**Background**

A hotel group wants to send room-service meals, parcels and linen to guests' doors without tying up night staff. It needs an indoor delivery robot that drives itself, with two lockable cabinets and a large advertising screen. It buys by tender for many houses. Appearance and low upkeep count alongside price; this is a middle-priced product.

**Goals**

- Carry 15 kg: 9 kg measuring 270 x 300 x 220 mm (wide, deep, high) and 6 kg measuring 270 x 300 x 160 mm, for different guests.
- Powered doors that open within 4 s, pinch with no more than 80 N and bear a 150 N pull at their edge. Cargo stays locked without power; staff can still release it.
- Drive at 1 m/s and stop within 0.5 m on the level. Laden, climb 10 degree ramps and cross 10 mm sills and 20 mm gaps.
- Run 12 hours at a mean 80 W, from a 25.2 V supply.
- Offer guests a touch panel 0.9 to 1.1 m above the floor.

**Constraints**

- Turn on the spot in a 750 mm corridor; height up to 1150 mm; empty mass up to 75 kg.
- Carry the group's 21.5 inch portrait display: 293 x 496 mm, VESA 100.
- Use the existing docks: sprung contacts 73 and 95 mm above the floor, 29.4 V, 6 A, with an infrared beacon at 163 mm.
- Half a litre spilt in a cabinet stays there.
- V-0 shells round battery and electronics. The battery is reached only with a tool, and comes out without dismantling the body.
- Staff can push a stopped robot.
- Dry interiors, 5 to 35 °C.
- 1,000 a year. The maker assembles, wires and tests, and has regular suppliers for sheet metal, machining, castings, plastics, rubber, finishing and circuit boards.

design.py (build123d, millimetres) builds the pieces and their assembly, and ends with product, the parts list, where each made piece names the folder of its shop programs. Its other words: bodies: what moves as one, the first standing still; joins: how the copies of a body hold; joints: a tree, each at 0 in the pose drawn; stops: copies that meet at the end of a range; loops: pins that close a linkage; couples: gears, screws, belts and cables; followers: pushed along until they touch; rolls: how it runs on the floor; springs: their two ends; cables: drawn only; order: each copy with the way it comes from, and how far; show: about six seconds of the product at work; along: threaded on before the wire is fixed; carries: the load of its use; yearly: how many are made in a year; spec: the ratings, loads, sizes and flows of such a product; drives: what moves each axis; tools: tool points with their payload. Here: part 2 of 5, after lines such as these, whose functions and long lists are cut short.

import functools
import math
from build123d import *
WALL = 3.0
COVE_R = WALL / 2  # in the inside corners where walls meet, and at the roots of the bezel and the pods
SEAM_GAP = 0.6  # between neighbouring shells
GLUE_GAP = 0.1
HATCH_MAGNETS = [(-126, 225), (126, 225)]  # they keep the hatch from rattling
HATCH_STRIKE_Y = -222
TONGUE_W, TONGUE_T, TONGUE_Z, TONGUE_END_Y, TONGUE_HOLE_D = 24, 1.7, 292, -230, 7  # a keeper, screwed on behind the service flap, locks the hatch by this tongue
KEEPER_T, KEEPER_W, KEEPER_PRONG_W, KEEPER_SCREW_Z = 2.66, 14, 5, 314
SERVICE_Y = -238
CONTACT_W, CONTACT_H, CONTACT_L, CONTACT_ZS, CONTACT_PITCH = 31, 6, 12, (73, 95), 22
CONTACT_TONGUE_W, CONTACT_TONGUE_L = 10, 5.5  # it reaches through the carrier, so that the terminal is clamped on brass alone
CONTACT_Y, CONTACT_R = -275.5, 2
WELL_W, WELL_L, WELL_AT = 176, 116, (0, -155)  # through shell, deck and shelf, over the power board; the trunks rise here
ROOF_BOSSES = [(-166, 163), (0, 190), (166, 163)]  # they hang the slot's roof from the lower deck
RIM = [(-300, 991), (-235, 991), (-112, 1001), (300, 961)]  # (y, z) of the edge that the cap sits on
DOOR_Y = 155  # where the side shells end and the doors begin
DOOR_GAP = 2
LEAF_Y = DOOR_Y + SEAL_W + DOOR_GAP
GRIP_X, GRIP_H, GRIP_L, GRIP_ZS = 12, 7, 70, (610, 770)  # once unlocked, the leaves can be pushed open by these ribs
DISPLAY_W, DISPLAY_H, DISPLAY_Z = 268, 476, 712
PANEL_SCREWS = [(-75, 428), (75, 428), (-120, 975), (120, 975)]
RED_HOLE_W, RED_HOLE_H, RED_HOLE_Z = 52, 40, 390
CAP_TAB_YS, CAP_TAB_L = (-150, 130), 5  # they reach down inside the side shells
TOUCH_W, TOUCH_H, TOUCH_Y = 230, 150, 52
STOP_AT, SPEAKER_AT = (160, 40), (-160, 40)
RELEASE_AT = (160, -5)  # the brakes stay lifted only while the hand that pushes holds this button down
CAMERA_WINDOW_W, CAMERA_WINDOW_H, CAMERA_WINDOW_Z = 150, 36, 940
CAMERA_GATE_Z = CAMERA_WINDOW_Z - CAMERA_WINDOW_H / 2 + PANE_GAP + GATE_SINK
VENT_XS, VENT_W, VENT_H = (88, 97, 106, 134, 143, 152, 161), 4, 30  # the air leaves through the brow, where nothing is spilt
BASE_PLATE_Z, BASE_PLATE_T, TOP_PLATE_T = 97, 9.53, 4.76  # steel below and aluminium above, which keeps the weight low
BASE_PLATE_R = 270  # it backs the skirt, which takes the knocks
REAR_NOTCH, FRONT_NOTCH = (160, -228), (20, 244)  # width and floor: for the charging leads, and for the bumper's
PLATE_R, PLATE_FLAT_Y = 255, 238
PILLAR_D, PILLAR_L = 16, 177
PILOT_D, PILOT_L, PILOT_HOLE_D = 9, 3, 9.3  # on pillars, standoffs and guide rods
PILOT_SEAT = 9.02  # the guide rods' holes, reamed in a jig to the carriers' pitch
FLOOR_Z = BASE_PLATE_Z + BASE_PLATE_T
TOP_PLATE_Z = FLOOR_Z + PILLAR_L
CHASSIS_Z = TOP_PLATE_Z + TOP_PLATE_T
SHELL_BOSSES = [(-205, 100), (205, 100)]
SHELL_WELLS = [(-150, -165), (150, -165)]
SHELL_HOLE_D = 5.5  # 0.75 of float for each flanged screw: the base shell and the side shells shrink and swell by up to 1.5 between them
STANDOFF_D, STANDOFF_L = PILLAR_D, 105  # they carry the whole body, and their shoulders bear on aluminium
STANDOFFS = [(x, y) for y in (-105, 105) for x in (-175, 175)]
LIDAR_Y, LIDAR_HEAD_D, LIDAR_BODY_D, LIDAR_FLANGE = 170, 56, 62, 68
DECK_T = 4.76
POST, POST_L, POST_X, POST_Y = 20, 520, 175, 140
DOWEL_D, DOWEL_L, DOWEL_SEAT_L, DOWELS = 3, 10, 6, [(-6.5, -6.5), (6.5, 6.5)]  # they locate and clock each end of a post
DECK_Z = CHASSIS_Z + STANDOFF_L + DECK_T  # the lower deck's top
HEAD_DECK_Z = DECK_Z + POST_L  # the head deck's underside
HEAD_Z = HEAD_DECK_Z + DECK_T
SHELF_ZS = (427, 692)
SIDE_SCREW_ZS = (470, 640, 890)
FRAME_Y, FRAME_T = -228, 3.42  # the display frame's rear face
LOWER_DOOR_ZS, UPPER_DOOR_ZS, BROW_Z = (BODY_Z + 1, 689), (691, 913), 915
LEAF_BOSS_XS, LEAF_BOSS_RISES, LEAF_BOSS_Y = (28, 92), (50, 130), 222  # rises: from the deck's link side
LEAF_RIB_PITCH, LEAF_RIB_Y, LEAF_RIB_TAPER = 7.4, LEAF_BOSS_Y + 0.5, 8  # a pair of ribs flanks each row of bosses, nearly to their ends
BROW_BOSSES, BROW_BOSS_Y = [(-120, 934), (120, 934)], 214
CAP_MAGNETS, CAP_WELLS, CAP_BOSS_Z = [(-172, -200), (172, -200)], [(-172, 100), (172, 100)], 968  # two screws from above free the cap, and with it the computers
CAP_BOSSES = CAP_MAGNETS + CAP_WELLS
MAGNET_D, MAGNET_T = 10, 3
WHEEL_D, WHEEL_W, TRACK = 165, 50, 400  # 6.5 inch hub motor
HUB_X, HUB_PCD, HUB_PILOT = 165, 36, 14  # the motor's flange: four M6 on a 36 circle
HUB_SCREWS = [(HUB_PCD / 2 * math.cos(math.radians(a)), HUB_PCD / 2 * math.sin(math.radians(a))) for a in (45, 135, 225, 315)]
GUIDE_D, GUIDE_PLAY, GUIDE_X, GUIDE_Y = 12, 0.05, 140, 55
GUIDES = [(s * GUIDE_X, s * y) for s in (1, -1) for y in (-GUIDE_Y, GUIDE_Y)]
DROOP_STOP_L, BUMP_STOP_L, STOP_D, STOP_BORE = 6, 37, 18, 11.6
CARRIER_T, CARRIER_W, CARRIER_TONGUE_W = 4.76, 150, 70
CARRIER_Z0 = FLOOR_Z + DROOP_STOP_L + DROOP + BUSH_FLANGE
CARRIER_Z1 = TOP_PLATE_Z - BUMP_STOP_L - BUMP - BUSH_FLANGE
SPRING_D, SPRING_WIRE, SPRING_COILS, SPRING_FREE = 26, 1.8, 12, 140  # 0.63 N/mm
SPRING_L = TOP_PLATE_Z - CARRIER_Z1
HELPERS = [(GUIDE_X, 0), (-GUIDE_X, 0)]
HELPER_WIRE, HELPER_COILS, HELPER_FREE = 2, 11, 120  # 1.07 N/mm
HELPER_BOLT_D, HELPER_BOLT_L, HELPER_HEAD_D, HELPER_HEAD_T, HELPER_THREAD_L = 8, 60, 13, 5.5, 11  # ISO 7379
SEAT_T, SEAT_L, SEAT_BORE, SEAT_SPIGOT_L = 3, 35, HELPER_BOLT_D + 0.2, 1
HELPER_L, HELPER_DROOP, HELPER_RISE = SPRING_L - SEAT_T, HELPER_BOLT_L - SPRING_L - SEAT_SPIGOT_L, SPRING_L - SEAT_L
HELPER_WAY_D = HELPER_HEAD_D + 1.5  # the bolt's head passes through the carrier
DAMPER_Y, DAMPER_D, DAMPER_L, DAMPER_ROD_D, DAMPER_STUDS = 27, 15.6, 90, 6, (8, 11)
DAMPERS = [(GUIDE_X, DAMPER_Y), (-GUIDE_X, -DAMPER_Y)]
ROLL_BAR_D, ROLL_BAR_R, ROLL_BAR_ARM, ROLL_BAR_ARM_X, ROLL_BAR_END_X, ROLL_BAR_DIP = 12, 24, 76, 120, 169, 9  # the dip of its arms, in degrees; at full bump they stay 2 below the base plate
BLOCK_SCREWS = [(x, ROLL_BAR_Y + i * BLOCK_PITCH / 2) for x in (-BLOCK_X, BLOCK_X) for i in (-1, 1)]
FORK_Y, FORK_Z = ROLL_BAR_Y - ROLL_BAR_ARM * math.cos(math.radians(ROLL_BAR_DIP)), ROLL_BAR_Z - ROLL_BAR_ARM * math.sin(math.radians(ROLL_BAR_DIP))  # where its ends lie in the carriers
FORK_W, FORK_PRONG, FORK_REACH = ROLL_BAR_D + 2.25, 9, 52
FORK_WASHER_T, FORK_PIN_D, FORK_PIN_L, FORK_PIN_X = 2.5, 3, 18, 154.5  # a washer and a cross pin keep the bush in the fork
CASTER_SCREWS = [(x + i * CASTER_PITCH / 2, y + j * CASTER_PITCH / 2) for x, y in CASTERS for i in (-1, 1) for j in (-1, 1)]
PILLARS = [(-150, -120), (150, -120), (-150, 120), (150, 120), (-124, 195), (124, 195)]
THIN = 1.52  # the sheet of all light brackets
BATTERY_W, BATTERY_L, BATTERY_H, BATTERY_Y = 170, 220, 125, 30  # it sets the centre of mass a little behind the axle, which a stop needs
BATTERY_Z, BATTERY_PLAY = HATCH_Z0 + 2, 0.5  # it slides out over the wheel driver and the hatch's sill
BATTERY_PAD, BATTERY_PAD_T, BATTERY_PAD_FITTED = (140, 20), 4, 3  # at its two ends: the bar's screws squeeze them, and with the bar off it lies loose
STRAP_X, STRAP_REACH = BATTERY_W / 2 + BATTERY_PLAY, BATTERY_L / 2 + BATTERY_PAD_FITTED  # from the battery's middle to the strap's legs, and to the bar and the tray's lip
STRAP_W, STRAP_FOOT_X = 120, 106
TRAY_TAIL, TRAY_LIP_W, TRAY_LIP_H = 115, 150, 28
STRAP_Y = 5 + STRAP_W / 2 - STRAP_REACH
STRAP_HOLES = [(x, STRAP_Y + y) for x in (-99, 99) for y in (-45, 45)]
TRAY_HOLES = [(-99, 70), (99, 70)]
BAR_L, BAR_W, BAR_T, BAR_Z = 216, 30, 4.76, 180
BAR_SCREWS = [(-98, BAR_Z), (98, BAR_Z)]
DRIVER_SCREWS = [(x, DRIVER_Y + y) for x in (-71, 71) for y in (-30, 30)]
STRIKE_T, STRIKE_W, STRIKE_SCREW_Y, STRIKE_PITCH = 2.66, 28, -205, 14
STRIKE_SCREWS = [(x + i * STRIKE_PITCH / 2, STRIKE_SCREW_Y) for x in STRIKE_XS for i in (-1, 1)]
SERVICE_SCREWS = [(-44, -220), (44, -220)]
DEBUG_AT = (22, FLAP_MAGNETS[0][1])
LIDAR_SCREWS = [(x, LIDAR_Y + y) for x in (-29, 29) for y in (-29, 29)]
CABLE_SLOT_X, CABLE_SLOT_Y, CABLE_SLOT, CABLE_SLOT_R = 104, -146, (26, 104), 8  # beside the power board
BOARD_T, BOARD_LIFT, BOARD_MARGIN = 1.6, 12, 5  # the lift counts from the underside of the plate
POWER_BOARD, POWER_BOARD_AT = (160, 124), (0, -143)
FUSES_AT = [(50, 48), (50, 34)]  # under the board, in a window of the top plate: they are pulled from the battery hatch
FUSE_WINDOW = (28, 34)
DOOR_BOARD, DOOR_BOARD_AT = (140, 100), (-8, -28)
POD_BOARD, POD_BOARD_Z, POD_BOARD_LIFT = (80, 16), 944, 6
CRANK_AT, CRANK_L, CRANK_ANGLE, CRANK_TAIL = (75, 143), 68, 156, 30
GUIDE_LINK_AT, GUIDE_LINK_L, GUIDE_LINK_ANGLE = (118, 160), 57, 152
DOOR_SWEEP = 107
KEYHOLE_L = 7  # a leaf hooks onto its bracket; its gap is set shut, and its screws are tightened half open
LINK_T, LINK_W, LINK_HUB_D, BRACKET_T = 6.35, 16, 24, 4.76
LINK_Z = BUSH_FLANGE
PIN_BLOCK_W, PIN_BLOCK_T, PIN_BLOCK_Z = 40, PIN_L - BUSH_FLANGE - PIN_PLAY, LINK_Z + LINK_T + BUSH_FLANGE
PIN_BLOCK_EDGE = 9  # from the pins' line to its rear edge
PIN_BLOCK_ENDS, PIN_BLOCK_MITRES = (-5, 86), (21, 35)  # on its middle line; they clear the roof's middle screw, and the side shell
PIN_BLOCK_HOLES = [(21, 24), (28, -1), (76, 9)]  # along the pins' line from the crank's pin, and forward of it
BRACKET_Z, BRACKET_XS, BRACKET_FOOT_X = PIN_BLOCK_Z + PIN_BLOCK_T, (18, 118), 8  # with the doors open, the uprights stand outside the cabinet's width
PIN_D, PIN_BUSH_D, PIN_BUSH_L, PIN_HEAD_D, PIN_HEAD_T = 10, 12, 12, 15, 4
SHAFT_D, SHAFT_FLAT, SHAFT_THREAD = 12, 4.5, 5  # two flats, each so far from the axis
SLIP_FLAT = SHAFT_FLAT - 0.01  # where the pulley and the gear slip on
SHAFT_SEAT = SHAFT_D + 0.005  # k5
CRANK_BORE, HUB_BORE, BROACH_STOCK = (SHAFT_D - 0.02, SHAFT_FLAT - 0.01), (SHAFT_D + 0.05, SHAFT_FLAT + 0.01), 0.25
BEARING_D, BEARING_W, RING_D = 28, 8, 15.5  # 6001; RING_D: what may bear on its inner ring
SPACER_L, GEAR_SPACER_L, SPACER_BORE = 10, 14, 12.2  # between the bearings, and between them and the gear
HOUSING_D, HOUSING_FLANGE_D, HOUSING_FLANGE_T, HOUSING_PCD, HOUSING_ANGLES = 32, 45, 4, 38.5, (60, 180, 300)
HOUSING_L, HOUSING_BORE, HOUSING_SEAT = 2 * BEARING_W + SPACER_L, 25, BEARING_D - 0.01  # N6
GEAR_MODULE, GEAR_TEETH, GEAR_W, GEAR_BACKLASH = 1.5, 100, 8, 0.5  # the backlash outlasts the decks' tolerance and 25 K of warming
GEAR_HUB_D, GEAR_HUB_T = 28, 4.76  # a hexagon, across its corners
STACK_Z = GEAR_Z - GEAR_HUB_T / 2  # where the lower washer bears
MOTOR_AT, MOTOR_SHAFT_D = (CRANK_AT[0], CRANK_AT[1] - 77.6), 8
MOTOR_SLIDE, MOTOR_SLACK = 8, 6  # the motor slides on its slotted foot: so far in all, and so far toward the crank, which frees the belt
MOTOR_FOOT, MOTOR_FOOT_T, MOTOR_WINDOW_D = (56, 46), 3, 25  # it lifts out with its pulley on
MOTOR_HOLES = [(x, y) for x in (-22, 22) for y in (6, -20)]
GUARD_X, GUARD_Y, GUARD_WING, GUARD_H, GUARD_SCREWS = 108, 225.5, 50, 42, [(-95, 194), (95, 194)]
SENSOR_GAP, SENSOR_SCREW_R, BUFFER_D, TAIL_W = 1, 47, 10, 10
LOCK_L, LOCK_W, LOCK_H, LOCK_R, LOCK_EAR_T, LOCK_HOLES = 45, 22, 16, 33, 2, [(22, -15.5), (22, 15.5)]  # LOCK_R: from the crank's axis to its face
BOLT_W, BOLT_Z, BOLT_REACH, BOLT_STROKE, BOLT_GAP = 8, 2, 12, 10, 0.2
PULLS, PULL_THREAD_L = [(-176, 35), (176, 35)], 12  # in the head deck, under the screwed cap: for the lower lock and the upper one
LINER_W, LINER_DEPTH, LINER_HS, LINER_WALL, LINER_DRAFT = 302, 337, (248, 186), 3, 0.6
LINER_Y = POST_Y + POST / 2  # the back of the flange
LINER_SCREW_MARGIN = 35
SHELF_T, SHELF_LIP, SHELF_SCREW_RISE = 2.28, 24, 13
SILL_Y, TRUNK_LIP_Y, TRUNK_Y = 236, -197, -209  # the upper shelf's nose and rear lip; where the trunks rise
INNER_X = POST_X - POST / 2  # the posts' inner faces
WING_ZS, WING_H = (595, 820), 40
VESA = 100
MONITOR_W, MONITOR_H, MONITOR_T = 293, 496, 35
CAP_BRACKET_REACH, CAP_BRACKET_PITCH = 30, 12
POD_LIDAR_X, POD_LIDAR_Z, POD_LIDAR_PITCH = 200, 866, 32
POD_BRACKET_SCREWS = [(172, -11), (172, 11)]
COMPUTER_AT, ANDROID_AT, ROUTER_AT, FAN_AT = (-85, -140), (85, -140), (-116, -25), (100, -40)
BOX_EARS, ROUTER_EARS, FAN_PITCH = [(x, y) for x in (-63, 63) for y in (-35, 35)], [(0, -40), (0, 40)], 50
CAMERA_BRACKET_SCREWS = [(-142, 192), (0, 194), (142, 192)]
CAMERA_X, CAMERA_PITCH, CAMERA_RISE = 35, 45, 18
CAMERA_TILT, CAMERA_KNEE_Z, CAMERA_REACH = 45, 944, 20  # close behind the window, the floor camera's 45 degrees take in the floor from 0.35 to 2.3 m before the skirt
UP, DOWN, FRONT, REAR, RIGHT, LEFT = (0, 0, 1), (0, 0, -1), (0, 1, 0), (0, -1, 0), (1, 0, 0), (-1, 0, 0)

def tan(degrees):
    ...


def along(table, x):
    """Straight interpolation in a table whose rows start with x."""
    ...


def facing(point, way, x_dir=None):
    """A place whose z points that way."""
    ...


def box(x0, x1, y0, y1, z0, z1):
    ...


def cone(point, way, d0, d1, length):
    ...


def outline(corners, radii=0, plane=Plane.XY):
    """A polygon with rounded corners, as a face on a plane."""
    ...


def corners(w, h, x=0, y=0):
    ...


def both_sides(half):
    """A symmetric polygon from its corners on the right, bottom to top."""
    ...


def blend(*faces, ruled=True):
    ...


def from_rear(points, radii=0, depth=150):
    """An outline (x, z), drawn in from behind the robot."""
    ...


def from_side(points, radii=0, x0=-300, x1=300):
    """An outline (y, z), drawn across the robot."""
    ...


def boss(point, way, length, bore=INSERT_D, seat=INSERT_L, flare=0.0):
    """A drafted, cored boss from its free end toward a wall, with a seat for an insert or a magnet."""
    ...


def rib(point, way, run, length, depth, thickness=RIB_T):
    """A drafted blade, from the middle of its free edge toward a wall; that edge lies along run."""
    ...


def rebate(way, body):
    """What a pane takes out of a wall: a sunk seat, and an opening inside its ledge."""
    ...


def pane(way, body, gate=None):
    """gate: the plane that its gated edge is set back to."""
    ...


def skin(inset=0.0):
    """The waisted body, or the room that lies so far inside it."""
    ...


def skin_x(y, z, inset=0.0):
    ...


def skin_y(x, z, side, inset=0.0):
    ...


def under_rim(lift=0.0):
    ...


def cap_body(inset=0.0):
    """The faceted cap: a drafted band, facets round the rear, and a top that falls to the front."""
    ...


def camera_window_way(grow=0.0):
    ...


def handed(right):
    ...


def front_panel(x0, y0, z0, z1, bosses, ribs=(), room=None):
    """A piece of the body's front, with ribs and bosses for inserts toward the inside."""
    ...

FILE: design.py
def leaf(heights, boss_zs, rib_end, grip_z):
    """Its ribs run from boss to boss, and taper on toward its free end."""
    ribs = [rib((x + s * LEAF_RIB_PITCH / 2, LEAF_RIB_Y, (boss_zs[0] + rib_end) / 2), FRONT, UP, abs(rib_end - boss_zs[0]), 40) for x in LEAF_BOSS_XS for s in (-1, 1)]
    knee, tip = [z + math.copysign(15, rib_end - boss_zs[1]) for z in (boss_zs[1], rib_end)]
    taper = from_side([(LEAF_BOSS_Y, knee), (LEAF_RIB_Y + LEAF_RIB_TAPER, tip), (LEAF_BOSS_Y, tip)])
    grip = lambda length, width, height: outline(corners(width, length, GRIP_X, grip_z), 0.45 * width, Plane.XZ.offset(-skin_y(GRIP_X, grip_z, 1) - height))
    with BuildPart() as door:
        add(front_panel(DOOR_GAP / 2, LEAF_Y, *heights, [(x, LEAF_BOSS_Y, z) for x in LEAF_BOSS_XS for z in boss_zs], ribs, taper))
        add(blend(grip(GRIP_L, 3, -WALL / 2), grip(GRIP_L - 3 * GRIP_H, 2, GRIP_H)))
    return door.part


@functools.cache
def make_lower_right_door():
    return leaf(LOWER_DOOR_ZS, [DECK_Z + rise for rise in LEAF_BOSS_RISES], LOWER_DOOR_ZS[1] - 15, GRIP_ZS[0])


@functools.cache
def make_upper_right_door():
    return leaf(UPPER_DOOR_ZS, [HEAD_DECK_Z - rise for rise in LEAF_BOSS_RISES], UPPER_DOOR_ZS[0] + 15, GRIP_ZS[1])


def make_lower_left_door():
    return handed(make_lower_right_door())


def make_upper_left_door():
    return handed(make_upper_right_door())


def make_brow():
    vents = [from_rear(corners(VENT_W, VENT_H, s * x, CAMERA_WINDOW_Z), 0.45 * VENT_W).mirror(Plane.XZ) for x in VENT_XS for s in (1, -1)]
    with BuildPart() as brow:
        add(front_panel(-300, DOOR_Y + DOOR_GAP, BROW_Z, 1000, [(x, BROW_BOSS_Y, z) for x, z in BROW_BOSSES]))
        add(under_rim(), mode=Mode.INTERSECT)
        add(rebate(camera_window_way, skin) + vents, mode=Mode.SUBTRACT)
    return brow.part


def make_camera_window():
    return pane(camera_window_way, skin, Plane.XY.offset(CAMERA_GATE_Z))


def cap_openings():
    upright = lambda x, y, d: cone((x, y, 960), (0, 0, 1), d, d, 60)
    grille = [upright(SPEAKER_AT[0] + 7 * i, SPEAKER_AT[1] + 7 * j, 3.5) for i in range(-2, 3) for j in range(-3, 4)]
    return [Solid.extrude(outline(corners(TOUCH_W + 3, TOUCH_H + 3, 0, TOUCH_Y), 3, Plane.XY.offset(960)), (0, 0, 60)), upright(*STOP_AT, 16.8), upright(*RELEASE_AT, 16.8), *grille, *[upright(x, y, 4.5) for x, y in CAP_WELLS]]


def cap_wells(inset=0.0):
    return [cone((x, y, CAP_BOSS_Z + inset), UP, 16 - 2 * inset, 17.5 - 2 * inset, 50) for x, y in CAP_WELLS]


def make_cap():
    bosses = [boss((x, y, CAP_BOSS_Z), UP, 50, MAGNET_D + 0.05, MAGNET_T, 0.12) for x, y in CAP_MAGNETS]
    feet = [(skin_x(y, z := along(RIM, y)[0] - CAP_TAB_L, WALL), y, z) for y in CAP_TAB_YS]
    tabs = [rib((s * x, y, z), UP, RIGHT, 16, 40, 1.8).cut(under_rim(SEAM_GAP).cut(skin(WALL + SEAM_GAP / 2))) for x, y, z in feet for s in (1, -1)]
    with BuildPart() as cap:
        add(cap_body())
        add(cap_body(WALL).fuse(under_rim(SEAM_GAP / 2)).cut(*bosses, *tabs, *cap_wells()), mode=Mode.SUBTRACT)
        add(cap_openings() + cap_wells(WALL), mode=Mode.SUBTRACT)
    return cap.part


# ================================================================ helpers for sheet and round pieces
PITCHES = {3: 0.5, 4: 0.7, 5: 0.8, 6: 1.0}


def polar(origin, length, degrees):
    return (origin[0] + length * math.cos(math.radians(degrees)), origin[1] + length * math.sin(math.radians(degrees)))


def mirrored(points):
    return [*points, *[(-x, y) for x, y in points]]


def shifted(points, by):
    return [(x + by[0], y + by[1]) for x, y in points]


def folded(points, thickness, plane, start, end, radius=None):
    """Bent sheet: the points trace one face on the plane, the metal lies to their left, and it runs from start to end along the plane's normal."""
    radius = radius or thickness
    path = [Vector(p) for p in points]
    ways = [(b - a).normalized() for a, b in zip(path, path[1:])]
    lefts = [Vector(-w.Y, w.X) for w in ways]
    mitres = [lefts[0], *[(a + b) / (1 + a.dot(b)) for a, b in zip(lefts, lefts[1:])], lefts[-1]]
    turns_left = [a.cross(b).Z > 0 for a, b in zip(ways, ways[1:])]
    near = [0, *[radius + thickness * left for left in turns_left], 0]
    far = [0, *[radius + thickness * (not left) for left in turns_left], 0]
    profile = outline([*path, *[p + m * thickness for p, m in zip(path, mitres)][::-1]], near + far[::-1], plane.offset(start))
    return Solid.extrude(profile, plane.z_dir * (end - start))


def drill(points, d, z0=-10, z1=10):
    """Upright holes in the piece that is being built."""
    add([cone((x, y, z0), (0, 0, 1), d, d, z1 - z0) for x, y in points], mode=Mode.SUBTRACT)


def drill_across(points, way, d, length=20):
    """Holes along any direction, centred on the points."""
    add([cone(Vector(p) - Vector(way) * (length / 2), way, d, d, length) for p in points], mode=Mode.SUBTRACT)


def turned(profile, radii=0):
    """A round piece from its half section (r, z)."""
    with BuildPart() as piece:
        revolve(outline(profile, radii, Plane.XZ), Axis.Z)
    return piece.part


def tube(outer, bore, z0, z1):
    return turned([(bore / 2, z0), (outer / 2, z0), (outer / 2, z1), (bore / 2, z1)])


def tapped_end(thread, length, z=0.0, way=1):
    """Half section of a blind tapped hole, from the axis to its countersunk mouth: the thread, the core drilled on, the drill's point."""
    pitch = PITCHES[thread]
    core, depth = (thread - pitch) / 2, length + 3 * pitch
    return [(r, z + way * h) for r, h in [(0, depth + core / tan(59)), (core, depth), (core, length), (thread / 2, length), (thread / 2, 0.3), (thread / 2 + 0.3, 0)]]


END_THREAD, END_THREAD_L, END_CHAMFER = 6, 14, 0.4  # in pillars, rods and posts


def rod_with_tapped_ends(d, length):
    """Its shoulders lie so far apart; a pilot stands beyond each."""
    r, pilot, c = d / 2, PILOT_D / 2, END_CHAMFER
    end = [*tapped_end(END_THREAD, END_THREAD_L, -PILOT_L), (pilot - c, -PILOT_L), (pilot, c - PILOT_L), (pilot, 0), (r - c, 0), (r, c)]
    return turned([*end, *[(x, length - z) for x, z in reversed(end)]])


def flatted(d, flat, z0, z1):
    """A round with two flats, which face along x."""
    return cone((0, 0, z0), (0, 0, 1), d, d, z1 - z0) & box(-flat, flat, -d, d, z0 - 1, z1 + 1)


def board_holes(size):
    return corners(size[0] - 2 * BOARD_MARGIN, size[1] - 2 * BOARD_MARGIN)


# ================================================================ chassis
def pilot_holes():
    drill(PILLARS, PILOT_HOLE_D)
    drill(GUIDES, PILOT_SEAT)


def make_base_plate():
    wheel_bay = [(300, -112), (300, 112), (169, 112), (169, 57), (153, 57), (153, 10), (128, 10), (128, -10), (153, -10), (153, -57), (169, -57), (169, -112)]
    notches = [outline(corners(w, 100, 0, y + math.copysign(50, y)), 6) for w, y in (REAR_NOTCH, FRONT_NOTCH)]
    with BuildPart() as plate:
        with BuildSketch():
            Circle(BASE_PLATE_R)
        extrude(amount=BASE_PLATE_T)
        bays = [outline([(side * x, y) for x, y in wheel_bay], (0, 0, 8, 4, 4, 4, 8, 8, 4, 4, 4, 8)) for side in (1, -1)]
        extrude(bays + notches, BASE_PLATE_T, (0, 0, 1), mode=Mode.SUBTRACT)
        pilot_holes()
        drill(CASTER_SCREWS + BLOCK_SCREWS, 6)  # M6
        drill(shifted(STRAP_HOLES + TRAY_HOLES, (0, BATTERY_Y)) + DAMPERS, 5)  # M5
        drill(DRIVER_SCREWS, 4)  # M4
    return plate.part


def make_top_plate():
    fuses = [sum(v) / len(v) for v in zip(*shifted(FUSES_AT, POWER_BOARD_AT))]
    with BuildPart() as plate:
        with BuildSketch():
            Circle(PLATE_R)
            Rectangle(2 * PLATE_R + 2, 2 * PLATE_FLAT_Y, mode=Mode.INTERSECT)
        extrude(amount=TOP_PLATE_T)
        pilot_holes()
        drill(STANDOFFS, PILOT_HOLE_D)
        extrude([outline(corners(*CABLE_SLOT, s * CABLE_SLOT_X, CABLE_SLOT_Y), CABLE_SLOT_R) for s in (1, -1)], TOP_PLATE_T, mode=Mode.SUBTRACT)
        extrude(outline(corners(*FUSE_WINDOW, *fuses), 5), TOP_PLATE_T, mode=Mode.SUBTRACT)
        drill([(0, LIDAR_Y)], LIDAR_BODY_D + 2)
        drill(SHELL_BOSSES, SHELL_HOLE_D)
        drill(HELPERS, 6.2)
        drill(shifted(board_holes(POWER_BOARD), POWER_BOARD_AT), 4.2)  # clinched standoffs
        drill(SHELL_WELLS + SERVICE_SCREWS + STRIKE_SCREWS, 4)  # M4
        drill(LIDAR_SCREWS, 3)  # M3
    return plate.part


def make_pillar():
    return rod_with_tapped_ends(PILLAR_D, PILLAR_L)


def make_standoff():
    return rod_with_tapped_ends(STANDOFF_D, STANDOFF_L)


def make_guide_rod():
    return rod_with_tapped_ends(GUIDE_D - GUIDE_PLAY, PILLAR_L)


def make_wheel_carrier():
    """Its origin is the middle of the face that the motor's flange lies on. It has a fork on both edges, so that one piece serves both sides."""
    low, high, inward, fork = CARRIER_Z0 - WHEEL_D / 2, CARRIER_Z1 - WHEEL_D / 2, GUIDE_X - HUB_X - 20, FORK_Z - WHEEL_D / 2
    ear = FORK_W / 2 + FORK_PRONG
    tongue = both_sides([(FORK_REACH, fork - ear), (FORK_REACH, fork + ear), (CARRIER_TONGUE_W / 2, fork + ear), (CARRIER_TONGUE_W / 2, low + 16)])
    with BuildPart() as carrier:
        add(folded([(inward, low), (0, low), (0, high), (inward, high)], CARRIER_T, Plane.XZ, -CARRIER_W / 2, CARRIER_W / 2))
        add(box(inward - 1, 1, -CARRIER_TONGUE_W / 2 - 6, CARRIER_TONGUE_W / 2 + 6, low - 1, low + 3 * CARRIER_T), mode=Mode.SUBTRACT)
        extrude(outline(tongue, (3, 3, 5, 0, 0, 5, 3, 3), Plane.YZ), CARRIER_T, (-1, 0, 0))  # it reaches down to the axle
        with BuildSketch(Plane.YZ):
            with Locations((FORK_Y + 14, fork), (-FORK_Y - 14, fork)):
                SlotCenterToCenter(32, FORK_W)
        extrude(amount=-CARRIER_T, mode=Mode.SUBTRACT)
        drill([(GUIDE_X - HUB_X, y) for y in (-GUIDE_Y, GUIDE_Y)], GUIDE_D + 2, low - 1, high + 1)  # reamed in line
        drill([(GUIDE_X - HUB_X, 0)], HELPER_WAY_D, high - CARRIER_T, high)
        drill([(GUIDE_X - HUB_X, DAMPER_Y)], 5.5, high - CARRIER_T, high)
        drill_across([(0, y, z) for y, z in HUB_SCREWS], (1, 0, 0), 6.6)
        drill_across([(0, 0, 0)], (1, 0, 0), HUB_PILOT + 0.3)
    return carrier.part


def make_roll_bar():
    """It lies flat about its axis. Twisted between the two carriers, it lets the drive wheels prop the body sideways with 150 N/mm each."""
    half = [(ROLL_BAR_ARM_X, 0), (ROLL_BAR_ARM_X, -ROLL_BAR_ARM), (ROLL_BAR_END_X, -ROLL_BAR_ARM)]
    with BuildPart() as bar:
        with BuildLine() as path:
            FilletPolyline(*[(-x, y) for x, y in reversed(half)], *half, radius=ROLL_BAR_R)
        with BuildSketch(Plane((-ROLL_BAR_END_X, -ROLL_BAR_ARM, 0), z_dir=(1, 0, 0))):
            Circle(ROLL_BAR_D / 2)
        sweep(path=path.wire())
        chamfer(bar.faces().filter_by(Plane.YZ).edges(), 0.5)
        drill_across([(s * FORK_PIN_X, -ROLL_BAR_ARM, 0) for s in (1, -1)], FRONT, FORK_PIN_D)
    return bar.part


def make_suspension_spring():
    """The room that the coil takes, as fitted."""
    return tube(SPRING_D, SPRING_D - 2 * SPRING_WIRE, 0, SPRING_L)


def make_helper_spring():
    """The room that the coil takes, as fitted."""
    return tube(SPRING_D, SPRING_D - 2 * HELPER_WIRE, 0, HELPER_L)

def make_helper_seat():
    """It stands on the carrier and slides on the helper's bolt, until its spigot comes down on the bolt's head."""
    bore, spigot, flange, sleeve = SEAT_BORE / 2, HELPER_HEAD_D / 2, SPRING_D / 2, STOP_D / 2
    return turned([(bore, -SEAT_SPIGOT_L), (spigot, -SEAT_SPIGOT_L), (spigot, 0), (flange, 0), (flange, SEAT_T), (sleeve, SEAT_T), (sleeve, SEAT_L - 1), (sleeve - 1, SEAT_L), (bore, SEAT_L)])


def make_droop_stop():
    return tube(STOP_D, STOP_BORE, 0, DROOP_STOP_L)


def make_bump_stop():
    return tube(STOP_D, STOP_BORE, 0, BUMP_STOP_L)


def make_battery_tray():
    """Its origin lies under the battery's middle; the lip at its front stops the battery."""
    half, top, front = BATTERY_W / 2 - THIN, BATTERY_Z - FLOOR_Z - THIN, STRAP_REACH - 2 * THIN
    with BuildPart() as tray:
        add(folded([(-STRAP_FOOT_X, 0), (-half, 0), (-half, top), (half, top), (half, 0), (STRAP_FOOT_X, 0)], THIN, Plane.XZ, -front, TRAY_TAIL))
        add(folded([(front - 10, top), (STRAP_REACH + THIN, top), (STRAP_REACH + THIN, top + TRAY_LIP_H)], THIN, Plane.YZ, -TRAY_LIP_W / 2, TRAY_LIP_W / 2))
        drill(STRAP_HOLES + TRAY_HOLES, 5.5)
    return tray.part


STRAP_Z = FLOOR_Z + THIN
STRAP_H = BATTERY_Z + BATTERY_H + BATTERY_PLAY - STRAP_Z


def make_battery_strap():
    """An arch over the battery, with two tabs for the bar; its origin lies under the battery's middle."""
    tab = folded([(STRAP_X, STRAP_Y), (STRAP_X, -STRAP_REACH), (BAR_L / 2, -STRAP_REACH)], THIN, Plane.XY, BAR_Z - STRAP_Z - BAR_W / 2, BAR_Z - STRAP_Z + BAR_W / 2)
    with BuildPart() as strap:
        add(folded([(-STRAP_FOOT_X, 0), (-STRAP_X, 0), (-STRAP_X, STRAP_H), (STRAP_X, STRAP_H), (STRAP_X, 0), (STRAP_FOOT_X, 0)], THIN, Plane.XZ, -STRAP_Y - STRAP_W / 2, -STRAP_Y + STRAP_W / 2))
        add([tab, tab.mirror(Plane.YZ)])
        drill(STRAP_HOLES, 5.5)
        drill_across([(x, -STRAP_REACH, z - STRAP_Z) for x, z in BAR_SCREWS], (0, 1, 0), 6.4, 8)  # clinch nuts
    return strap.part


def make_battery_bar():
    with BuildPart() as bar:
        extrude(outline(corners(BAR_L, BAR_W), 4), BAR_T)
        drill([(x, 0) for x, _ in BAR_SCREWS], 5.5)
    return bar.part


FOAM_R = 2


def make_battery_pad():
    with BuildPart() as pad:
        extrude(outline(corners(*BATTERY_PAD), FOAM_R), BATTERY_PAD_T)
    return pad.part


def make_hatch_strike():
    """Hangs from the top plate; the hatch's magnets cling to it."""
    with BuildPart() as strike:
        add(folded([(-HATCH_STRIKE_Y + STRIKE_SCREW_Y + 7, 0), (0, 0), (0, HATCH_MAGNETS[0][1] - 12 - TOP_PLATE_Z)], STRIKE_T, Plane.YZ, -STRIKE_W / 2, STRIKE_W / 2))
        drill([(i * STRIKE_PITCH / 2, STRIKE_SCREW_Y - HATCH_STRIKE_Y) for i in (-1, 1)], 4.5)
    return strike.part


def make_service_bracket():
    with BuildPart() as bracket:
        add(folded([(0, 50), (0, 0), (27, 0)], THIN, Plane.YZ, -54, 54))
        drill(shifted(SERVICE_SCREWS, (0, -SERVICE_Y)), 4.5)
        drill_across([(DEBUG_AT[0], 0, DEBUG_AT[1] - CHASSIS_Z)], FRONT, 16.2)
        drill_across([(0, 0, KEEPER_SCREW_Z - CHASSIS_Z)], FRONT, 5.4)  # clinch nut
        add(box(-TONGUE_W / 2 - 2, TONGUE_W / 2 + 2, -1, 7, -1, TONGUE_Z - CHASSIS_Z + 5), mode=Mode.SUBTRACT)  # the hatch's tongue reaches through
    return bracket.part


def make_hatch_keeper():
    """Its origin is its screw; its prong hangs through the hatch's tongue."""
    tongue = TONGUE_Z - KEEPER_SCREW_Z
    half = [(KEEPER_PRONG_W / 2, tongue - 3.5), (KEEPER_PRONG_W / 2, tongue + 3), (KEEPER_W / 2, tongue + 7), (KEEPER_W / 2, KEEPER_W / 2)]
    with BuildPart() as keeper:
        extrude(outline(both_sides(half), (1.5, 2, 2, 4, 4, 2, 2, 1.5)), KEEPER_T)
        drill([(0, 0)], 4.5)
    return keeper.part


CONTACT_THREAD_L = 7


def make_charging_contact():
    """Its back lies on z = 0."""
    with BuildPart() as contact:
        with BuildSketch():
            RectangleRounded(CONTACT_W, CONTACT_H, CONTACT_R)
        extrude(amount=CONTACT_L)
        with BuildSketch():
            Rectangle(CONTACT_TONGUE_W, CONTACT_H)
        extrude(amount=-CONTACT_TONGUE_L)
        with Locations((-CONTACT_PITCH / 2, 0), (CONTACT_PITCH / 2, 0), (0, 0, -CONTACT_TONGUE_L)):
            add(turned([*tapped_end(3, CONTACT_THREAD_L), (0, 0)]), mode=Mode.SUBTRACT)
    return contact.part


def bare_board(size, holes):
    with BuildPart() as board:
        extrude(outline(corners(*size), 2), BOARD_T)
        drill(holes, 3.2)
    return board.part


POD_BOARD_HOLES = [(-POD_BOARD[0] / 2 + BOARD_MARGIN, 0), (POD_BOARD[0] / 2 - BOARD_MARGIN, 0)]


def make_power_board():
    return bare_board(POWER_BOARD, board_holes(POWER_BOARD))


def make_door_board():
    return bare_board(DOOR_BOARD, board_holes(DOOR_BOARD))


def make_pod_light_board():
    return bare_board(POD_BOARD, POD_BOARD_HOLES)


# ================================================================ door drive
PIN_A = polar(CRANK_AT, CRANK_L, CRANK_ANGLE)
PIN_B = polar(GUIDE_LINK_AT, GUIDE_LINK_L, GUIDE_LINK_ANGLE)
TAIL_ANGLES = (CRANK_ANGLE - 180, CRANK_ANGLE - 180 - DOOR_SWEEP)  # shut, open
PIN_PITCH, PIN_SLANT = math.dist(PIN_A, PIN_B), math.degrees(math.atan2(PIN_B[1] - PIN_A[1], PIN_B[0] - PIN_A[0]))
BRACKET_SCREWS = [polar(polar(PIN_A, reach, PIN_SLANT), forward, PIN_SLANT + 90) for reach, forward in PIN_BLOCK_HOLES]
LOCK_ANGLE = 180 - TAIL_ANGLES[0]
LOCK_AT = polar(polar((-CRANK_AT[0], CRANK_AT[1]), LOCK_R, LOCK_ANGLE), (TAIL_W + BOLT_W) / 2 + BOLT_GAP, LOCK_ANGLE + 90)
LOCK_SCREWS = [polar(polar(LOCK_AT, x, LOCK_ANGLE), y, LOCK_ANGLE + 90) for x, y in LOCK_HOLES]
HOUSING_SCREWS = mirrored([polar(pivot, HOUSING_PCD / 2, a) for pivot in (CRANK_AT, GUIDE_LINK_AT) for a in HOUSING_ANGLES])
SENSOR_SCREWS = [polar(CRANK_AT, SENSOR_SCREW_R, a) for a in TAIL_ANGLES]
BUFFERS = mirrored([polar(polar(CRANK_AT, CRANK_TAIL - 6, a), (TAIL_W + BUFFER_D) / 2, a + turn) for a, turn in zip(TAIL_ANGLES, (90, -90))])[2:]
POSTS = [(x, y) for y in (-POST_Y, POST_Y) for x in (-POST_X, POST_X)]
POST_DOWELS = [p for post in POSTS for p in shifted(DOWELS, post)]
SINKS = {4: 9, 5: 11.2}  # ISO 10642
DECK_FRONT = [(187, 158), (150, 205)]


def sunk_hole(point, thread, z):
    """A clearance hole, countersunk from above."""
    hole, head = (thread + 0.5) / 2, SINKS[thread] / 2
    return turned([(0, z), (0, z - 10), (hole, z - 10), (hole, z - head + hole), (head, z)]).moved(Location(point))


def deck(rear, side):
    """A deck with the holes of a door drive; side is -1 where the drive is turned over."""
    turn = lambda points: [(side * x, y) for x, y in points]
    with BuildPart() as plate:
        extrude(outline(both_sides(rear + DECK_FRONT), 6), DECK_T)
        drill(POSTS, 6.6)
        drill(POST_DOWELS, DOWEL_D + 0.2)
        drill(mirrored([CRANK_AT, GUIDE_LINK_AT]), HOUSING_D + 0.2)
        with BuildSketch():
            with Locations(*turn([(MOTOR_AT[0], MOTOR_AT[1] + MOTOR_SLACK - MOTOR_SLIDE / 2)])):
                SlotCenterToCenter(MOTOR_SLIDE, MOTOR_WINDOW_D, 90)
        extrude(amount=DECK_T, mode=Mode.SUBTRACT)
        drill(turn(shifted(MOTOR_HOLES, MOTOR_AT) + LOCK_SCREWS), 4)  # M4
        drill(HOUSING_SCREWS + turn(SENSOR_SCREWS + BUFFERS), 3)  # M3
    return plate.part


def well():
    """The notch over the power board, open to the rear."""
    return outline(corners(WELL_W, WELL_L, *WELL_AT), 10)


def make_lower_deck():
    with BuildPart() as plate:
        add(deck([(150, -200), (187, -158)], 1))
        drill(STANDOFFS, PILOT_HOLE_D)
        add([sunk_hole(p, 4, DECK_T) for p in GUARD_SCREWS + ROOF_BOSSES], mode=Mode.SUBTRACT)
        extrude(well(), DECK_T, mode=Mode.SUBTRACT)
    return plate.part


def make_gear_guard():
    """Hangs under the lower deck, between the open doors and the gears; with its screws out it draws off forward."""
    wing, rear = (GUARD_X + GUARD_WING, GUARD_Y - GUARD_WING), GUARD_SCREWS[0][1] - 9
    with BuildPart() as guard:
        add(folded([wing, (GUARD_X, GUARD_Y), (-GUARD_X, GUARD_Y), (-wing[0], wing[1])], THIN, Plane.XY, -GUARD_H, -5))
        add(folded([(GUARD_Y, -10), (GUARD_Y, 0), (rear, 0)], THIN, Plane.YZ, 5 - GUARD_X, GUARD_X - 5))
        drill(GUARD_SCREWS, 5.4)  # clinch nuts
        extrude(outline(corners(16, 28, 0, rear), 6), -THIN, mode=Mode.SUBTRACT)  # round the base shell's boss
    return guard.part


CAP_BRACKET_SCREWS = [(x + i * CAP_BRACKET_PITCH / 2, y - math.copysign(CAP_BRACKET_REACH, y)) for x, y in CAP_BOSSES for i in (-1, 1)]
BOX_SCREWS = shifted(BOX_EARS, COMPUTER_AT) + shifted(BOX_EARS, ANDROID_AT) + shifted(ROUTER_EARS, ROUTER_AT)
FAN_SCREWS = corners(FAN_PITCH, FAN_PITCH, *FAN_AT)


def make_head_deck():
    with BuildPart() as plate:
        add(deck([(187, -212)], -1))
        extrude(outline(corners(40, 44, 0, -212), 10), DECK_T, mode=Mode.SUBTRACT)  # the trunks come up here
        extrude([outline(corners(40, 60, s * 187, -80), 8) for s in (1, -1)], DECK_T, mode=Mode.SUBTRACT)  # and the leads of doors, lidars and lights here
        drill([FAN_AT], 56)
        drill(PULLS, 6)  # M6
        drill(shifted(board_holes(DOOR_BOARD), DOOR_BOARD_AT), 4.2)  # clinched standoffs
        drill(CAP_BRACKET_SCREWS + BOX_SCREWS + FAN_SCREWS + CAMERA_BRACKET_SCREWS + mirrored(POD_BRACKET_SCREWS), 4)  # M4
    return plate.part


def make_bearing_housing():
    bore, seat, body, flange, under = HOUSING_BORE / 2, HOUSING_SEAT / 2, HOUSING_D / 2, HOUSING_FLANGE_D / 2, -DECK_T - HOUSING_FLANGE_T
    with BuildPart() as housing:
        add(turned([(seat + 0.3, 0), (body - 0.5, 0), (body, -0.5), (body, -DECK_T), (flange, -DECK_T), (flange, under), (body, under), (body, -HOUSING_L + 0.5), (body - 0.5, -HOUSING_L),
                    (seat + 0.3, -HOUSING_L), (seat, -HOUSING_L + 0.3), (seat, -HOUSING_L + BEARING_W), (bore, -HOUSING_L + BEARING_W), (bore, -BEARING_W), (seat, -BEARING_W), (seat, -0.3)]))
        drill([polar((0, 0), HOUSING_PCD / 2, a) for a in HOUSING_ANGLES], 3.4)
    return housing.part


SHAFT_TOP, SHAFT_END, GUIDE_SHAFT_END, SHAFT_THREAD_L = LINK_Z + LINK_T - 0.3, STACK_Z + 0.4, 0.4 - HOUSING_L, 11
SHAFT_FLATS = [(SHAFT_FLAT, LINK_Z, LINK_Z + LINK_T), (SLIP_FLAT, STACK_Z, -HOUSING_L)]  # from the axis, and along it from and to


def link_shaft(end):
    """A collar between the link and the bearings, and a screw in each end."""
    r = SHAFT_SEAT / 2
    return turned([*tapped_end(SHAFT_THREAD, SHAFT_THREAD_L, end), (r - 0.4, end), (r, end + 0.4), (r, 0), (RING_D / 2, 0), (RING_D / 2, LINK_Z), (r, LINK_Z),
                   (r, SHAFT_TOP - 0.4), (r - 0.4, SHAFT_TOP), *tapped_end(SHAFT_THREAD, SHAFT_THREAD_L, SHAFT_TOP, -1)[::-1]])


def make_crank_shaft():
    """The flats key the crank above the collar, and the pulley and gear below the bearings."""
    with BuildPart() as shaft:
        add(link_shaft(SHAFT_END))
        add([box(x0, x1, -10, 10, z0, z1) for flat, z0, z1 in SHAFT_FLATS for x0, x1 in ((flat, 10), (-10, -flat))], mode=Mode.SUBTRACT)
    return shaft.part


def make_guide_shaft():
    return link_shaft(GUIDE_SHAFT_END)


def make_shaft_spacer():
    return tube(RING_D, SPACER_BORE, 0, SPACER_L)


def make_gear_spacer():
    """It takes the pulley's place on the geared crank's shaft."""
    return tube(RING_D, SPACER_BORE, 0, GEAR_SPACER_L)


def make_crank():
    with BuildPart() as crank:
        with BuildSketch():
            with Locations((CRANK_L / 2, 0)):
                SlotCenterToCenter(CRANK_L, LINK_W)
            Circle(LINK_HUB_D / 2)
            with Locations((-CRANK_TAIL / 2, 0)):
                RectangleRounded(CRANK_TAIL, TAIL_W, 2)  # the tail meets the stops and the lock's bolt, and passes the sensors
        extrude(amount=LINK_T)
        add(flatted(*CRANK_BORE, 0, LINK_T), mode=Mode.SUBTRACT)
        drill([(CRANK_L, 0)], 6)  # M6
    return crank.part


def make_guide_link():
    with BuildPart() as link:
        with BuildSketch():
            with Locations((GUIDE_LINK_L / 2, 0)):
                SlotCenterToCenter(GUIDE_LINK_L, LINK_W)
            Circle(LINK_HUB_D / 2)
        extrude(amount=LINK_T)
        drill([(0, 0)], SHAFT_D + 0.1)
        drill([(GUIDE_LINK_L, 0)], 6)  # M6
    return link.part


def make_pin_block():
    """Holds the two bushes of a leaf, and backs the foot of the leaf's bracket; turned over, it serves the other leaf. Its origin is the crank's pin."""
    half, middle = PIN_BLOCK_W / 2, PIN_BLOCK_W / 2 - PIN_BLOCK_EDGE
    rear, front = [[(end + way * half * tan(mitre), middle + way * half) for end, mitre in zip(PIN_BLOCK_ENDS, PIN_BLOCK_MITRES)] for way in (-1, 1)]
    with BuildPart() as bar:
        extrude(outline(rear + front[::-1]), PIN_BLOCK_T)
        drill([(0, 0), (PIN_PITCH, 0)], PIN_BUSH_D, 0, PIN_BLOCK_T)  # reamed
        drill(PIN_BLOCK_HOLES, 5, 0, PIN_BLOCK_T)  # M5
    return bar.part


GEAR_WEB, GEAR_RIM_D, GEAR_BOSS_D, GEAR_EYE_D = 3, 140, GEAR_HUB_D + 4, GEAR_HUB_D - 8


def hub_blank():
    """The gear hub without its hole."""
    return Solid.extrude(outline([polar((0, 0), GEAR_HUB_D / 2, a) for a in range(0, 360, 60)], 3, Plane.XY.offset(-GEAR_HUB_T / 2)), (0, 0, GEAR_HUB_T))


def make_gear_hub():
    with BuildPart() as hub:
        add(hub_blank())
        add(flatted(*HUB_BORE, -GEAR_W, GEAR_W), mode=Mode.SUBTRACT)
    return hub.part


def make_door_gear():
    """Moulded over its steel hub. Involute teeth, set a quarter pitch from the flats, so that two like gears mesh with their cranks in mirror image."""
    pitch_r = GEAR_MODULE * GEAR_TEETH / 2
    base, step = pitch_r * math.cos(math.radians(20)), 360 / GEAR_TEETH
    involute = lambda r: math.degrees(math.tan(a := math.acos(base / r)) - a)
    half = lambda r: step / 4 - math.degrees(GEAR_BACKLASH / 4 / pitch_r) + involute(pitch_r) - involute(r)
    radii = (pitch_r - 1.25 * GEAR_MODULE, pitch_r, pitch_r + GEAR_MODULE)
    flanks = [[polar((0, 0), r, (k + 0.25) * step + way * half(r)) for r in radii[::-way]] for k in range(GEAR_TEETH) for way in (-1, 1)]
    edges = [e for flank, after in zip(flanks, flanks[1:] + flanks[:1]) for e in (Edge.make_three_point_arc(*flank), Edge.make_line(flank[-1], after[0]))]
    recess = lambda z0, z1: turned([(GEAR_BOSS_D / 2, z0), (GEAR_RIM_D / 2, z0), (GEAR_RIM_D / 2 - 0.1, z1), (GEAR_BOSS_D / 2 + 0.1, z1)], (0, 0, 1.2, 1.2))
    with BuildPart() as gear:
        extrude(Face(Wire(edges)), GEAR_W / 2, (0, 0, 1), both=True)
        add([recess(way * GEAR_W / 2, way * GEAR_WEB / 2) for way in (-1, 1)], mode=Mode.SUBTRACT)
        add(hub_blank(), mode=Mode.SUBTRACT)
        drill([(0, 0)], GEAR_EYE_D)
        drill([polar((0, 0), 44, a) for a in range(30, 390, 60)], 28)
    return gear.part


@functools.cache
def make_right_door_bracket():
    """Slides onto the pin block round the pins' heads, and rises along the leaf's inside."""
    bend_r, top, clear = 6, LEAF_BOSS_RISES[1] + 12, PIN_HEAD_D / 2 + 1
    (x0, x1), (ax, ay), (bx, by), bend_y = BRACKET_XS, PIN_A, PIN_B, LEAF_BOSS_Y - BRACKET_T - bend_r
    foot = [(x0, bend_y), (x0, bend_y - 5), (BRACKET_FOOT_X, bend_y - 10), (BRACKET_FOOT_X, ay + clear), (ax + clear, ay + clear), (ax + clear, ay - 7), (bx - clear, by - 12), (bx - clear, by + clear),
            (bx + clear, by + clear), (bx + clear, by - 1), (x1, bend_y - 5), (x1, bend_y)]
    with BuildPart() as bracket:
        add(folded([(bend_y - 1, BRACKET_Z), (LEAF_BOSS_Y, BRACKET_Z), (LEAF_BOSS_Y, top)], BRACKET_T, Plane.YZ, x0, x1, bend_r))
        extrude(outline(foot, (0, 4, 4, 4, 6, 4, 4, 6, 6, 2, 4, 0), Plane.XY.offset(BRACKET_Z)), BRACKET_T, (0, 0, 1))
        add([sunk_hole(p, 5, BRACKET_Z + BRACKET_T) for p in BRACKET_SCREWS], mode=Mode.SUBTRACT)
        with BuildSketch(Plane.XZ.offset(-LEAF_BOSS_Y)):
            with Locations(*[(x + KEYHOLE_L, z) for x in LEAF_BOSS_XS for z in LEAF_BOSS_RISES]):
                Circle(8.4 / 2)
                SlotCenterPoint((-KEYHOLE_L / 2 - 0.5, 0), (0, 0), 4.8)
            with Locations(((x0 + x1) / 2, sum(LEAF_BOSS_RISES) / 2)):
                RectangleRounded(30, 64, 12)
        extrude(amount=BRACKET_T, mode=Mode.SUBTRACT)
    return bracket.part


def make_left_door_bracket():
    return handed(make_right_door_bracket())


# ================================================================ frame, cabinets and head
LINER_SPREAD = (LINER_DEPTH - LINER_WALL) * tan(LINER_DRAFT)
LINER_HALVES = [h / 2 + LINER_WALL + LINER_SPREAD for h in LINER_HS]  # half heights at the mouth
LINER_ZS = [z + half for z, half in zip(SHELF_ZS, LINER_HALVES)]
LINER_SCREW_ZS = [[z + i * (h / 2 - LINER_SCREW_MARGIN) for i in (-1, 1)] for z, h in zip(LINER_ZS, LINER_HS)]
SHELF_SCREW_ZS = [z + SHELF_SCREW_RISE for z in SHELF_ZS]


def make_post():
    """One piece for all four corners; its countersinks face outward."""
    ends, r = ((0, 1), (POST_L, -1)), DOWEL_D / 2
    seat = turned([(0, 0), (r, 0), (r, DOWEL_SEAT_L + 1), (0, DOWEL_SEAT_L + 1 + r / tan(59))])
    with BuildPart() as post:
        extrude(outline(corners(POST, POST), 1), POST_L)
        add([turned([*tapped_end(END_THREAD, END_THREAD_L, z, way), (0, z)]) for z, way in ends], mode=Mode.SUBTRACT)
        add([facing((x, y, z), (0, 0, way)) * seat for x, y in DOWELS for z, way in ends], mode=Mode.SUBTRACT)  # reamed
        drill_across([(0, 0, z - DECK_Z) for z in SIDE_SCREW_ZS], (1, 0, 0), SHELL_HOLE_D)
        drill_across([(0, 0, z - DECK_Z) for zs in LINER_SCREW_ZS for z in zs], (0, 1, 0), 4)  # M4
        with Locations(*[facing((POST / 2, 0, z - DECK_Z), (1, 0, 0)) for z in (*SHELF_SCREW_ZS, *WING_ZS)]):
            CounterSinkHole(5.5 / 2, SINKS[5] / 2, counter_sink_angle=90)
    return post.part


SHELF_HALF = INNER_X - 2 * SHELF_T - 3


def shelf(plan):
    """Its top lies on z = 0."""
    with BuildPart() as plate:
        add(folded([(-INNER_X, SHELF_LIP), (-INNER_X, -SHELF_T), (INNER_X, -SHELF_T), (INNER_X, SHELF_LIP)], SHELF_T, Plane.XZ, -LINER_Y, LINER_Y))
        extrude(outline(both_sides([(SHELF_HALF, -190), (SHELF_HALF, 178), *plan]), 8), SHELF_T, (0, 0, -1))
        drill_across([(x, y, SHELF_SCREW_RISE) for x in (-INNER_X, INNER_X) for y in (-POST_Y, POST_Y)], (1, 0, 0), 6.4)  # clinch nuts
    return plate.part


def make_lower_shelf():
    with BuildPart() as plate:
        add(shelf([(128, 205)]))
        inner, rear, outer = BRACKET_SCREWS
        drill(mirrored([rear]) + LOCK_SCREWS + ROOF_BOSSES[1:2], 12)  # for the driver, as are the notches over the brackets' other screws and the guard's
        notches = [(12, inner[0]), (26, (outer[0] + GUARD_SCREWS[1][0]) / 2)]
        extrude([outline(corners(w, 34, s * x, 205), 5) for w, x in notches for s in (1, -1)], SHELF_T, (0, 0, -1), mode=Mode.SUBTRACT)
        extrude([well(), outline(corners(MOTOR_FOOT[0] + 10, 140, MOTOR_AT[0], MOTOR_AT[1] - 42), 8)], SHELF_T, (0, 0, -1), mode=Mode.SUBTRACT)  # the door motor lifts out through the window
    return plate.part


def make_upper_shelf():
    """Its nose backs the free ends of all four leaves; its rear lip carries the trunks."""
    with BuildPart() as plate:
        add(shelf([(135, 214), (65, SILL_Y)]))
        add(folded([(TRUNK_LIP_Y, SHELF_LIP), (TRUNK_LIP_Y, -SHELF_T), (TRUNK_LIP_Y + 15, -SHELF_T)], SHELF_T, Plane.YZ, -30, 30))
    return plate.part


def liner_tub(height, grow):
    def section(y):
        spread = grow + (y + LINER_DEPTH - LINER_WALL) * tan(LINER_DRAFT)
        return outline(corners(LINER_W + 2 * spread, height + 2 * spread), 5 + grow, Plane.XZ.offset(-y))
    tub = blend(section(LINER_WALL - LINER_DEPTH - grow), section(2 * LINER_WALL - grow))
    return tub.fillet(3 + grow, tub.faces().sort_by(Axis.Y)[0].edges())


def liner(k):
    """A cabinet, open to the front; its origin is the middle of the mouth, at the back of the flange."""
    with BuildPart() as tub:
        add(liner_tub(LINER_HS[k], LINER_WALL))
        extrude(outline(corners(2 * POST_X + POST, LINER_HS[k] - 10), 6, Plane.XZ), LINER_WALL, (0, 1, 0))
        fillet(tub.edges().filter_by_position(Axis.Y, -0.1, 0.1).filter_by_position(Axis.X, -INNER_X, INNER_X), COVE_R)
        add(liner_tub(LINER_HS[k], 0), mode=Mode.SUBTRACT)
        drill_across([(x, 0, z - LINER_ZS[k]) for x in (-POST_X, POST_X) for z in LINER_SCREW_ZS[k]], (0, 1, 0), 4.5)
    return tub.part


def make_lower_liner():
    return liner(0)


def make_upper_liner():
    return liner(1)


SILL_H, SILL_T, SILL_RADII = 30, 6, (5, 5, 1, 1)
SILL_W = LINER_W + 2 * (LINER_SPREAD - SILL_T * tan(LINER_DRAFT) - GLUE_GAP)


def make_liner_sill():
    """Bonded across the mouth: it keeps cans in, and holds back half a litre."""
    with BuildPart() as sill:
        extrude(outline(corners(SILL_W, SILL_H), SILL_RADII), SILL_T)
    return sill.part


VESA_SCREWS = corners(VESA, VESA, 0, DISPLAY_Z)


def make_display_frame():
    web = [(40, 372), (88, 416), (88, 450), (150, 520), (150, 987)]
    windows = [corners(220, 130, 0, 560), corners(220, 160, 0, 880)]
    plane = Plane.XZ.offset(-FRAME_Y)
    with BuildPart() as frame:
        extrude(outline(both_sides(web), 6, plane), FRAME_T, (0, 1, 0))
        add([folded([(-INNER_X, 12 - POST_Y), (-INNER_X, FRAME_Y), (INNER_X, FRAME_Y), (INNER_X, 12 - POST_Y)], FRAME_T, Plane.XY, z - WING_H / 2, z + WING_H / 2) for z in WING_ZS])
        extrude([outline(w, 15, plane) for w in windows], FRAME_T, (0, 1, 0), mode=Mode.SUBTRACT)
        drill_across([(x, FRAME_Y, z) for x, z in VESA_SCREWS], (0, 1, 0), 4.5)  # VESA 100
        with BuildSketch(plane):
            with Locations(*PANEL_SCREWS):
                SlotCenterToCenter(2, 4.6, 90)  # the rear panel shrinks and swells
        extrude(amount=-FRAME_T, mode=Mode.SUBTRACT)
        drill_across([(0, FRAME_Y, RED_HOLE_Z)], (0, 1, 0), 16.2)  # power switch
        drill_across([(x, -POST_Y, z) for x in (-INNER_X, INNER_X) for z in WING_ZS], (1, 0, 0), 6.4)  # clinch nuts
    return frame.part


GASKET, GASKET_WINDOW, GASKET_T = (MONITOR_W - 2, MONITOR_H - 2), (DISPLAY_W + 6, DISPLAY_H + 6), 3


def make_display_gasket():
    with BuildPart() as gasket:
        with BuildSketch():
            RectangleRounded(*GASKET, FOAM_R)
            RectangleRounded(*GASKET_WINDOW, FOAM_R, mode=Mode.SUBTRACT)
        extrude(amount=GASKET_T)
    return gasket.part


def make_cap_bracket():
    """Its origin lies on the deck, under the cap's boss."""
    top = CAP_BOSS_Z - HEAD_Z - THIN
    with BuildPart() as bracket:
        add(folded([(-CAP_BRACKET_REACH - 8, 0), (-13, 0), (-13, top), (9, top)], THIN, Plane.YZ, -12.5, 12.5))
        drill([(i * CAP_BRACKET_PITCH / 2, -CAP_BRACKET_REACH) for i in (-1, 1)], 4.5)
        drill([(0, 0)], 5.4, top - 1, top + 5)  # a clinch nut, under the cap's screws
    return bracket.part


POD_LIDAR_SCREWS = corners(POD_LIDAR_PITCH, POD_LIDAR_PITCH, 0, POD_LIDAR_Z)


def make_pod_bracket():
    """Carries a side lidar, and the pod's light on its two prongs."""
    top, notch, bottom = POD_BOARD_Z + 9, HEAD_Z - 6, POD_LIDAR_Z - 23
    plate = both_sides([(24, bottom), (24, POD_LIDAR_Z + 24), (43, POD_LIDAR_Z + 40), (43, top), (23, top), (23, notch)])
    with BuildPart() as bracket:
        extrude(outline(plate, (4, 4, 4, 4, 4, 0, 0, 4, 4, 4, 4, 4), Plane.YZ.offset(POD_LIDAR_X)), THIN, (1, 0, 0))
        add(folded([(POD_BRACKET_SCREWS[0][0] - 9, HEAD_Z), (POD_LIDAR_X, HEAD_Z), (POD_LIDAR_X, notch)], THIN, Plane.XZ, -20, 20))
        drill(POD_BRACKET_SCREWS, 4.5, HEAD_Z - 1, HEAD_Z + 5)
        drill_across([(POD_LIDAR_X, y, z) for y, z in POD_LIDAR_SCREWS], (1, 0, 0), 3.4)
        drill_across([(POD_LIDAR_X, y, POD_BOARD_Z) for y, _ in POD_BOARD_HOLES], (1, 0, 0), 4.2)  # clinched standoffs
    return bracket.part


def camera_seat(x, y, z, tilt):
    """The middle of a tongue's front face, looking the way the camera does."""
    return Plane(origin=(x, y, z), x_dir=(1, 0, 0), z_dir=(0, *polar((0, 0), 1, -tilt)))


CAMERA_KNEE = (BROW_BOSS_Y, CAMERA_KNEE_Z)
CAMERA_SEATS = [camera_seat(-CAMERA_X, BROW_BOSS_Y, HEAD_Z + CAMERA_RISE, 0), camera_seat(CAMERA_X, *polar(CAMERA_KNEE, CAMERA_REACH, 90 - CAMERA_TILT), CAMERA_TILT)]

def make_camera_bracket():
    """A foot with four tongues: two for the brow, one level camera and one that looks down."""
    def tongue(x, width, *points):
        return folded([(204, HEAD_Z), (BROW_BOSS_Y, HEAD_Z), *points], THIN, Plane.YZ, x - width / 2, x + width / 2)
    with BuildPart() as bracket:
        extrude(outline(corners(304, 22, 0, 194), 4, Plane.XY.offset(HEAD_Z)), THIN)
        add([tongue(x, 24, (BROW_BOSS_Y, HEAD_Z + 20)) for x, _ in BROW_BOSSES])
        add([tongue(-CAMERA_X, 60, (BROW_BOSS_Y, HEAD_Z + CAMERA_RISE + 8)), tongue(CAMERA_X, 60, CAMERA_KNEE, polar(CAMERA_KNEE, CAMERA_REACH + 8, 90 - CAMERA_TILT))])
        drill(CAMERA_BRACKET_SCREWS, 4.5, HEAD_Z - 1, HEAD_Z + 5)
        drill_across([(x, BROW_BOSS_Y, z) for x, z in BROW_BOSSES], (0, 1, 0), 4.5, 8)
        for seat in CAMERA_SEATS:
            drill_across([seat.from_local_coords((i * CAMERA_PITCH / 2, 0)) for i in (-1, 1)], seat.z_dir, 3.4, 8)
    return bracket.part


def block(w, l, z0, z1, r=2, x=0, y=0):
    return Solid.extrude(outline(corners(w, l, x, y), r, Plane.XY.offset(z0)), (0, 0, z1 - z0))


WHEEL_X = TRACK / 2 - WHEEL_W / 2 - HUB_X  # from the flange's face to the wheel
HUB_FLANGE_T, HUB_PILOT_L, STATOR_R = 8, 5, 52


def make_hub_stator():
    """z runs outward along the axle, from the flange's face."""
    with BuildPart() as stator:
        add(turned([(0, -HUB_PILOT_L), (HUB_PILOT / 2 - 0.5, -HUB_PILOT_L), (HUB_PILOT / 2, 0.5 - HUB_PILOT_L), (HUB_PILOT / 2, 0), (26, 0), (26, HUB_FLANGE_T), (10, HUB_FLANGE_T), (10, WHEEL_X + 42), (0, WHEEL_X + 42)]))
        add(cone((0, 0, WHEEL_X + 14), (0, 0, 1), 2 * STATOR_R, 2 * STATOR_R, 22))  # the wound stack
        drill(HUB_SCREWS, 6, 0, HUB_FLANGE_T)
    return stator.part
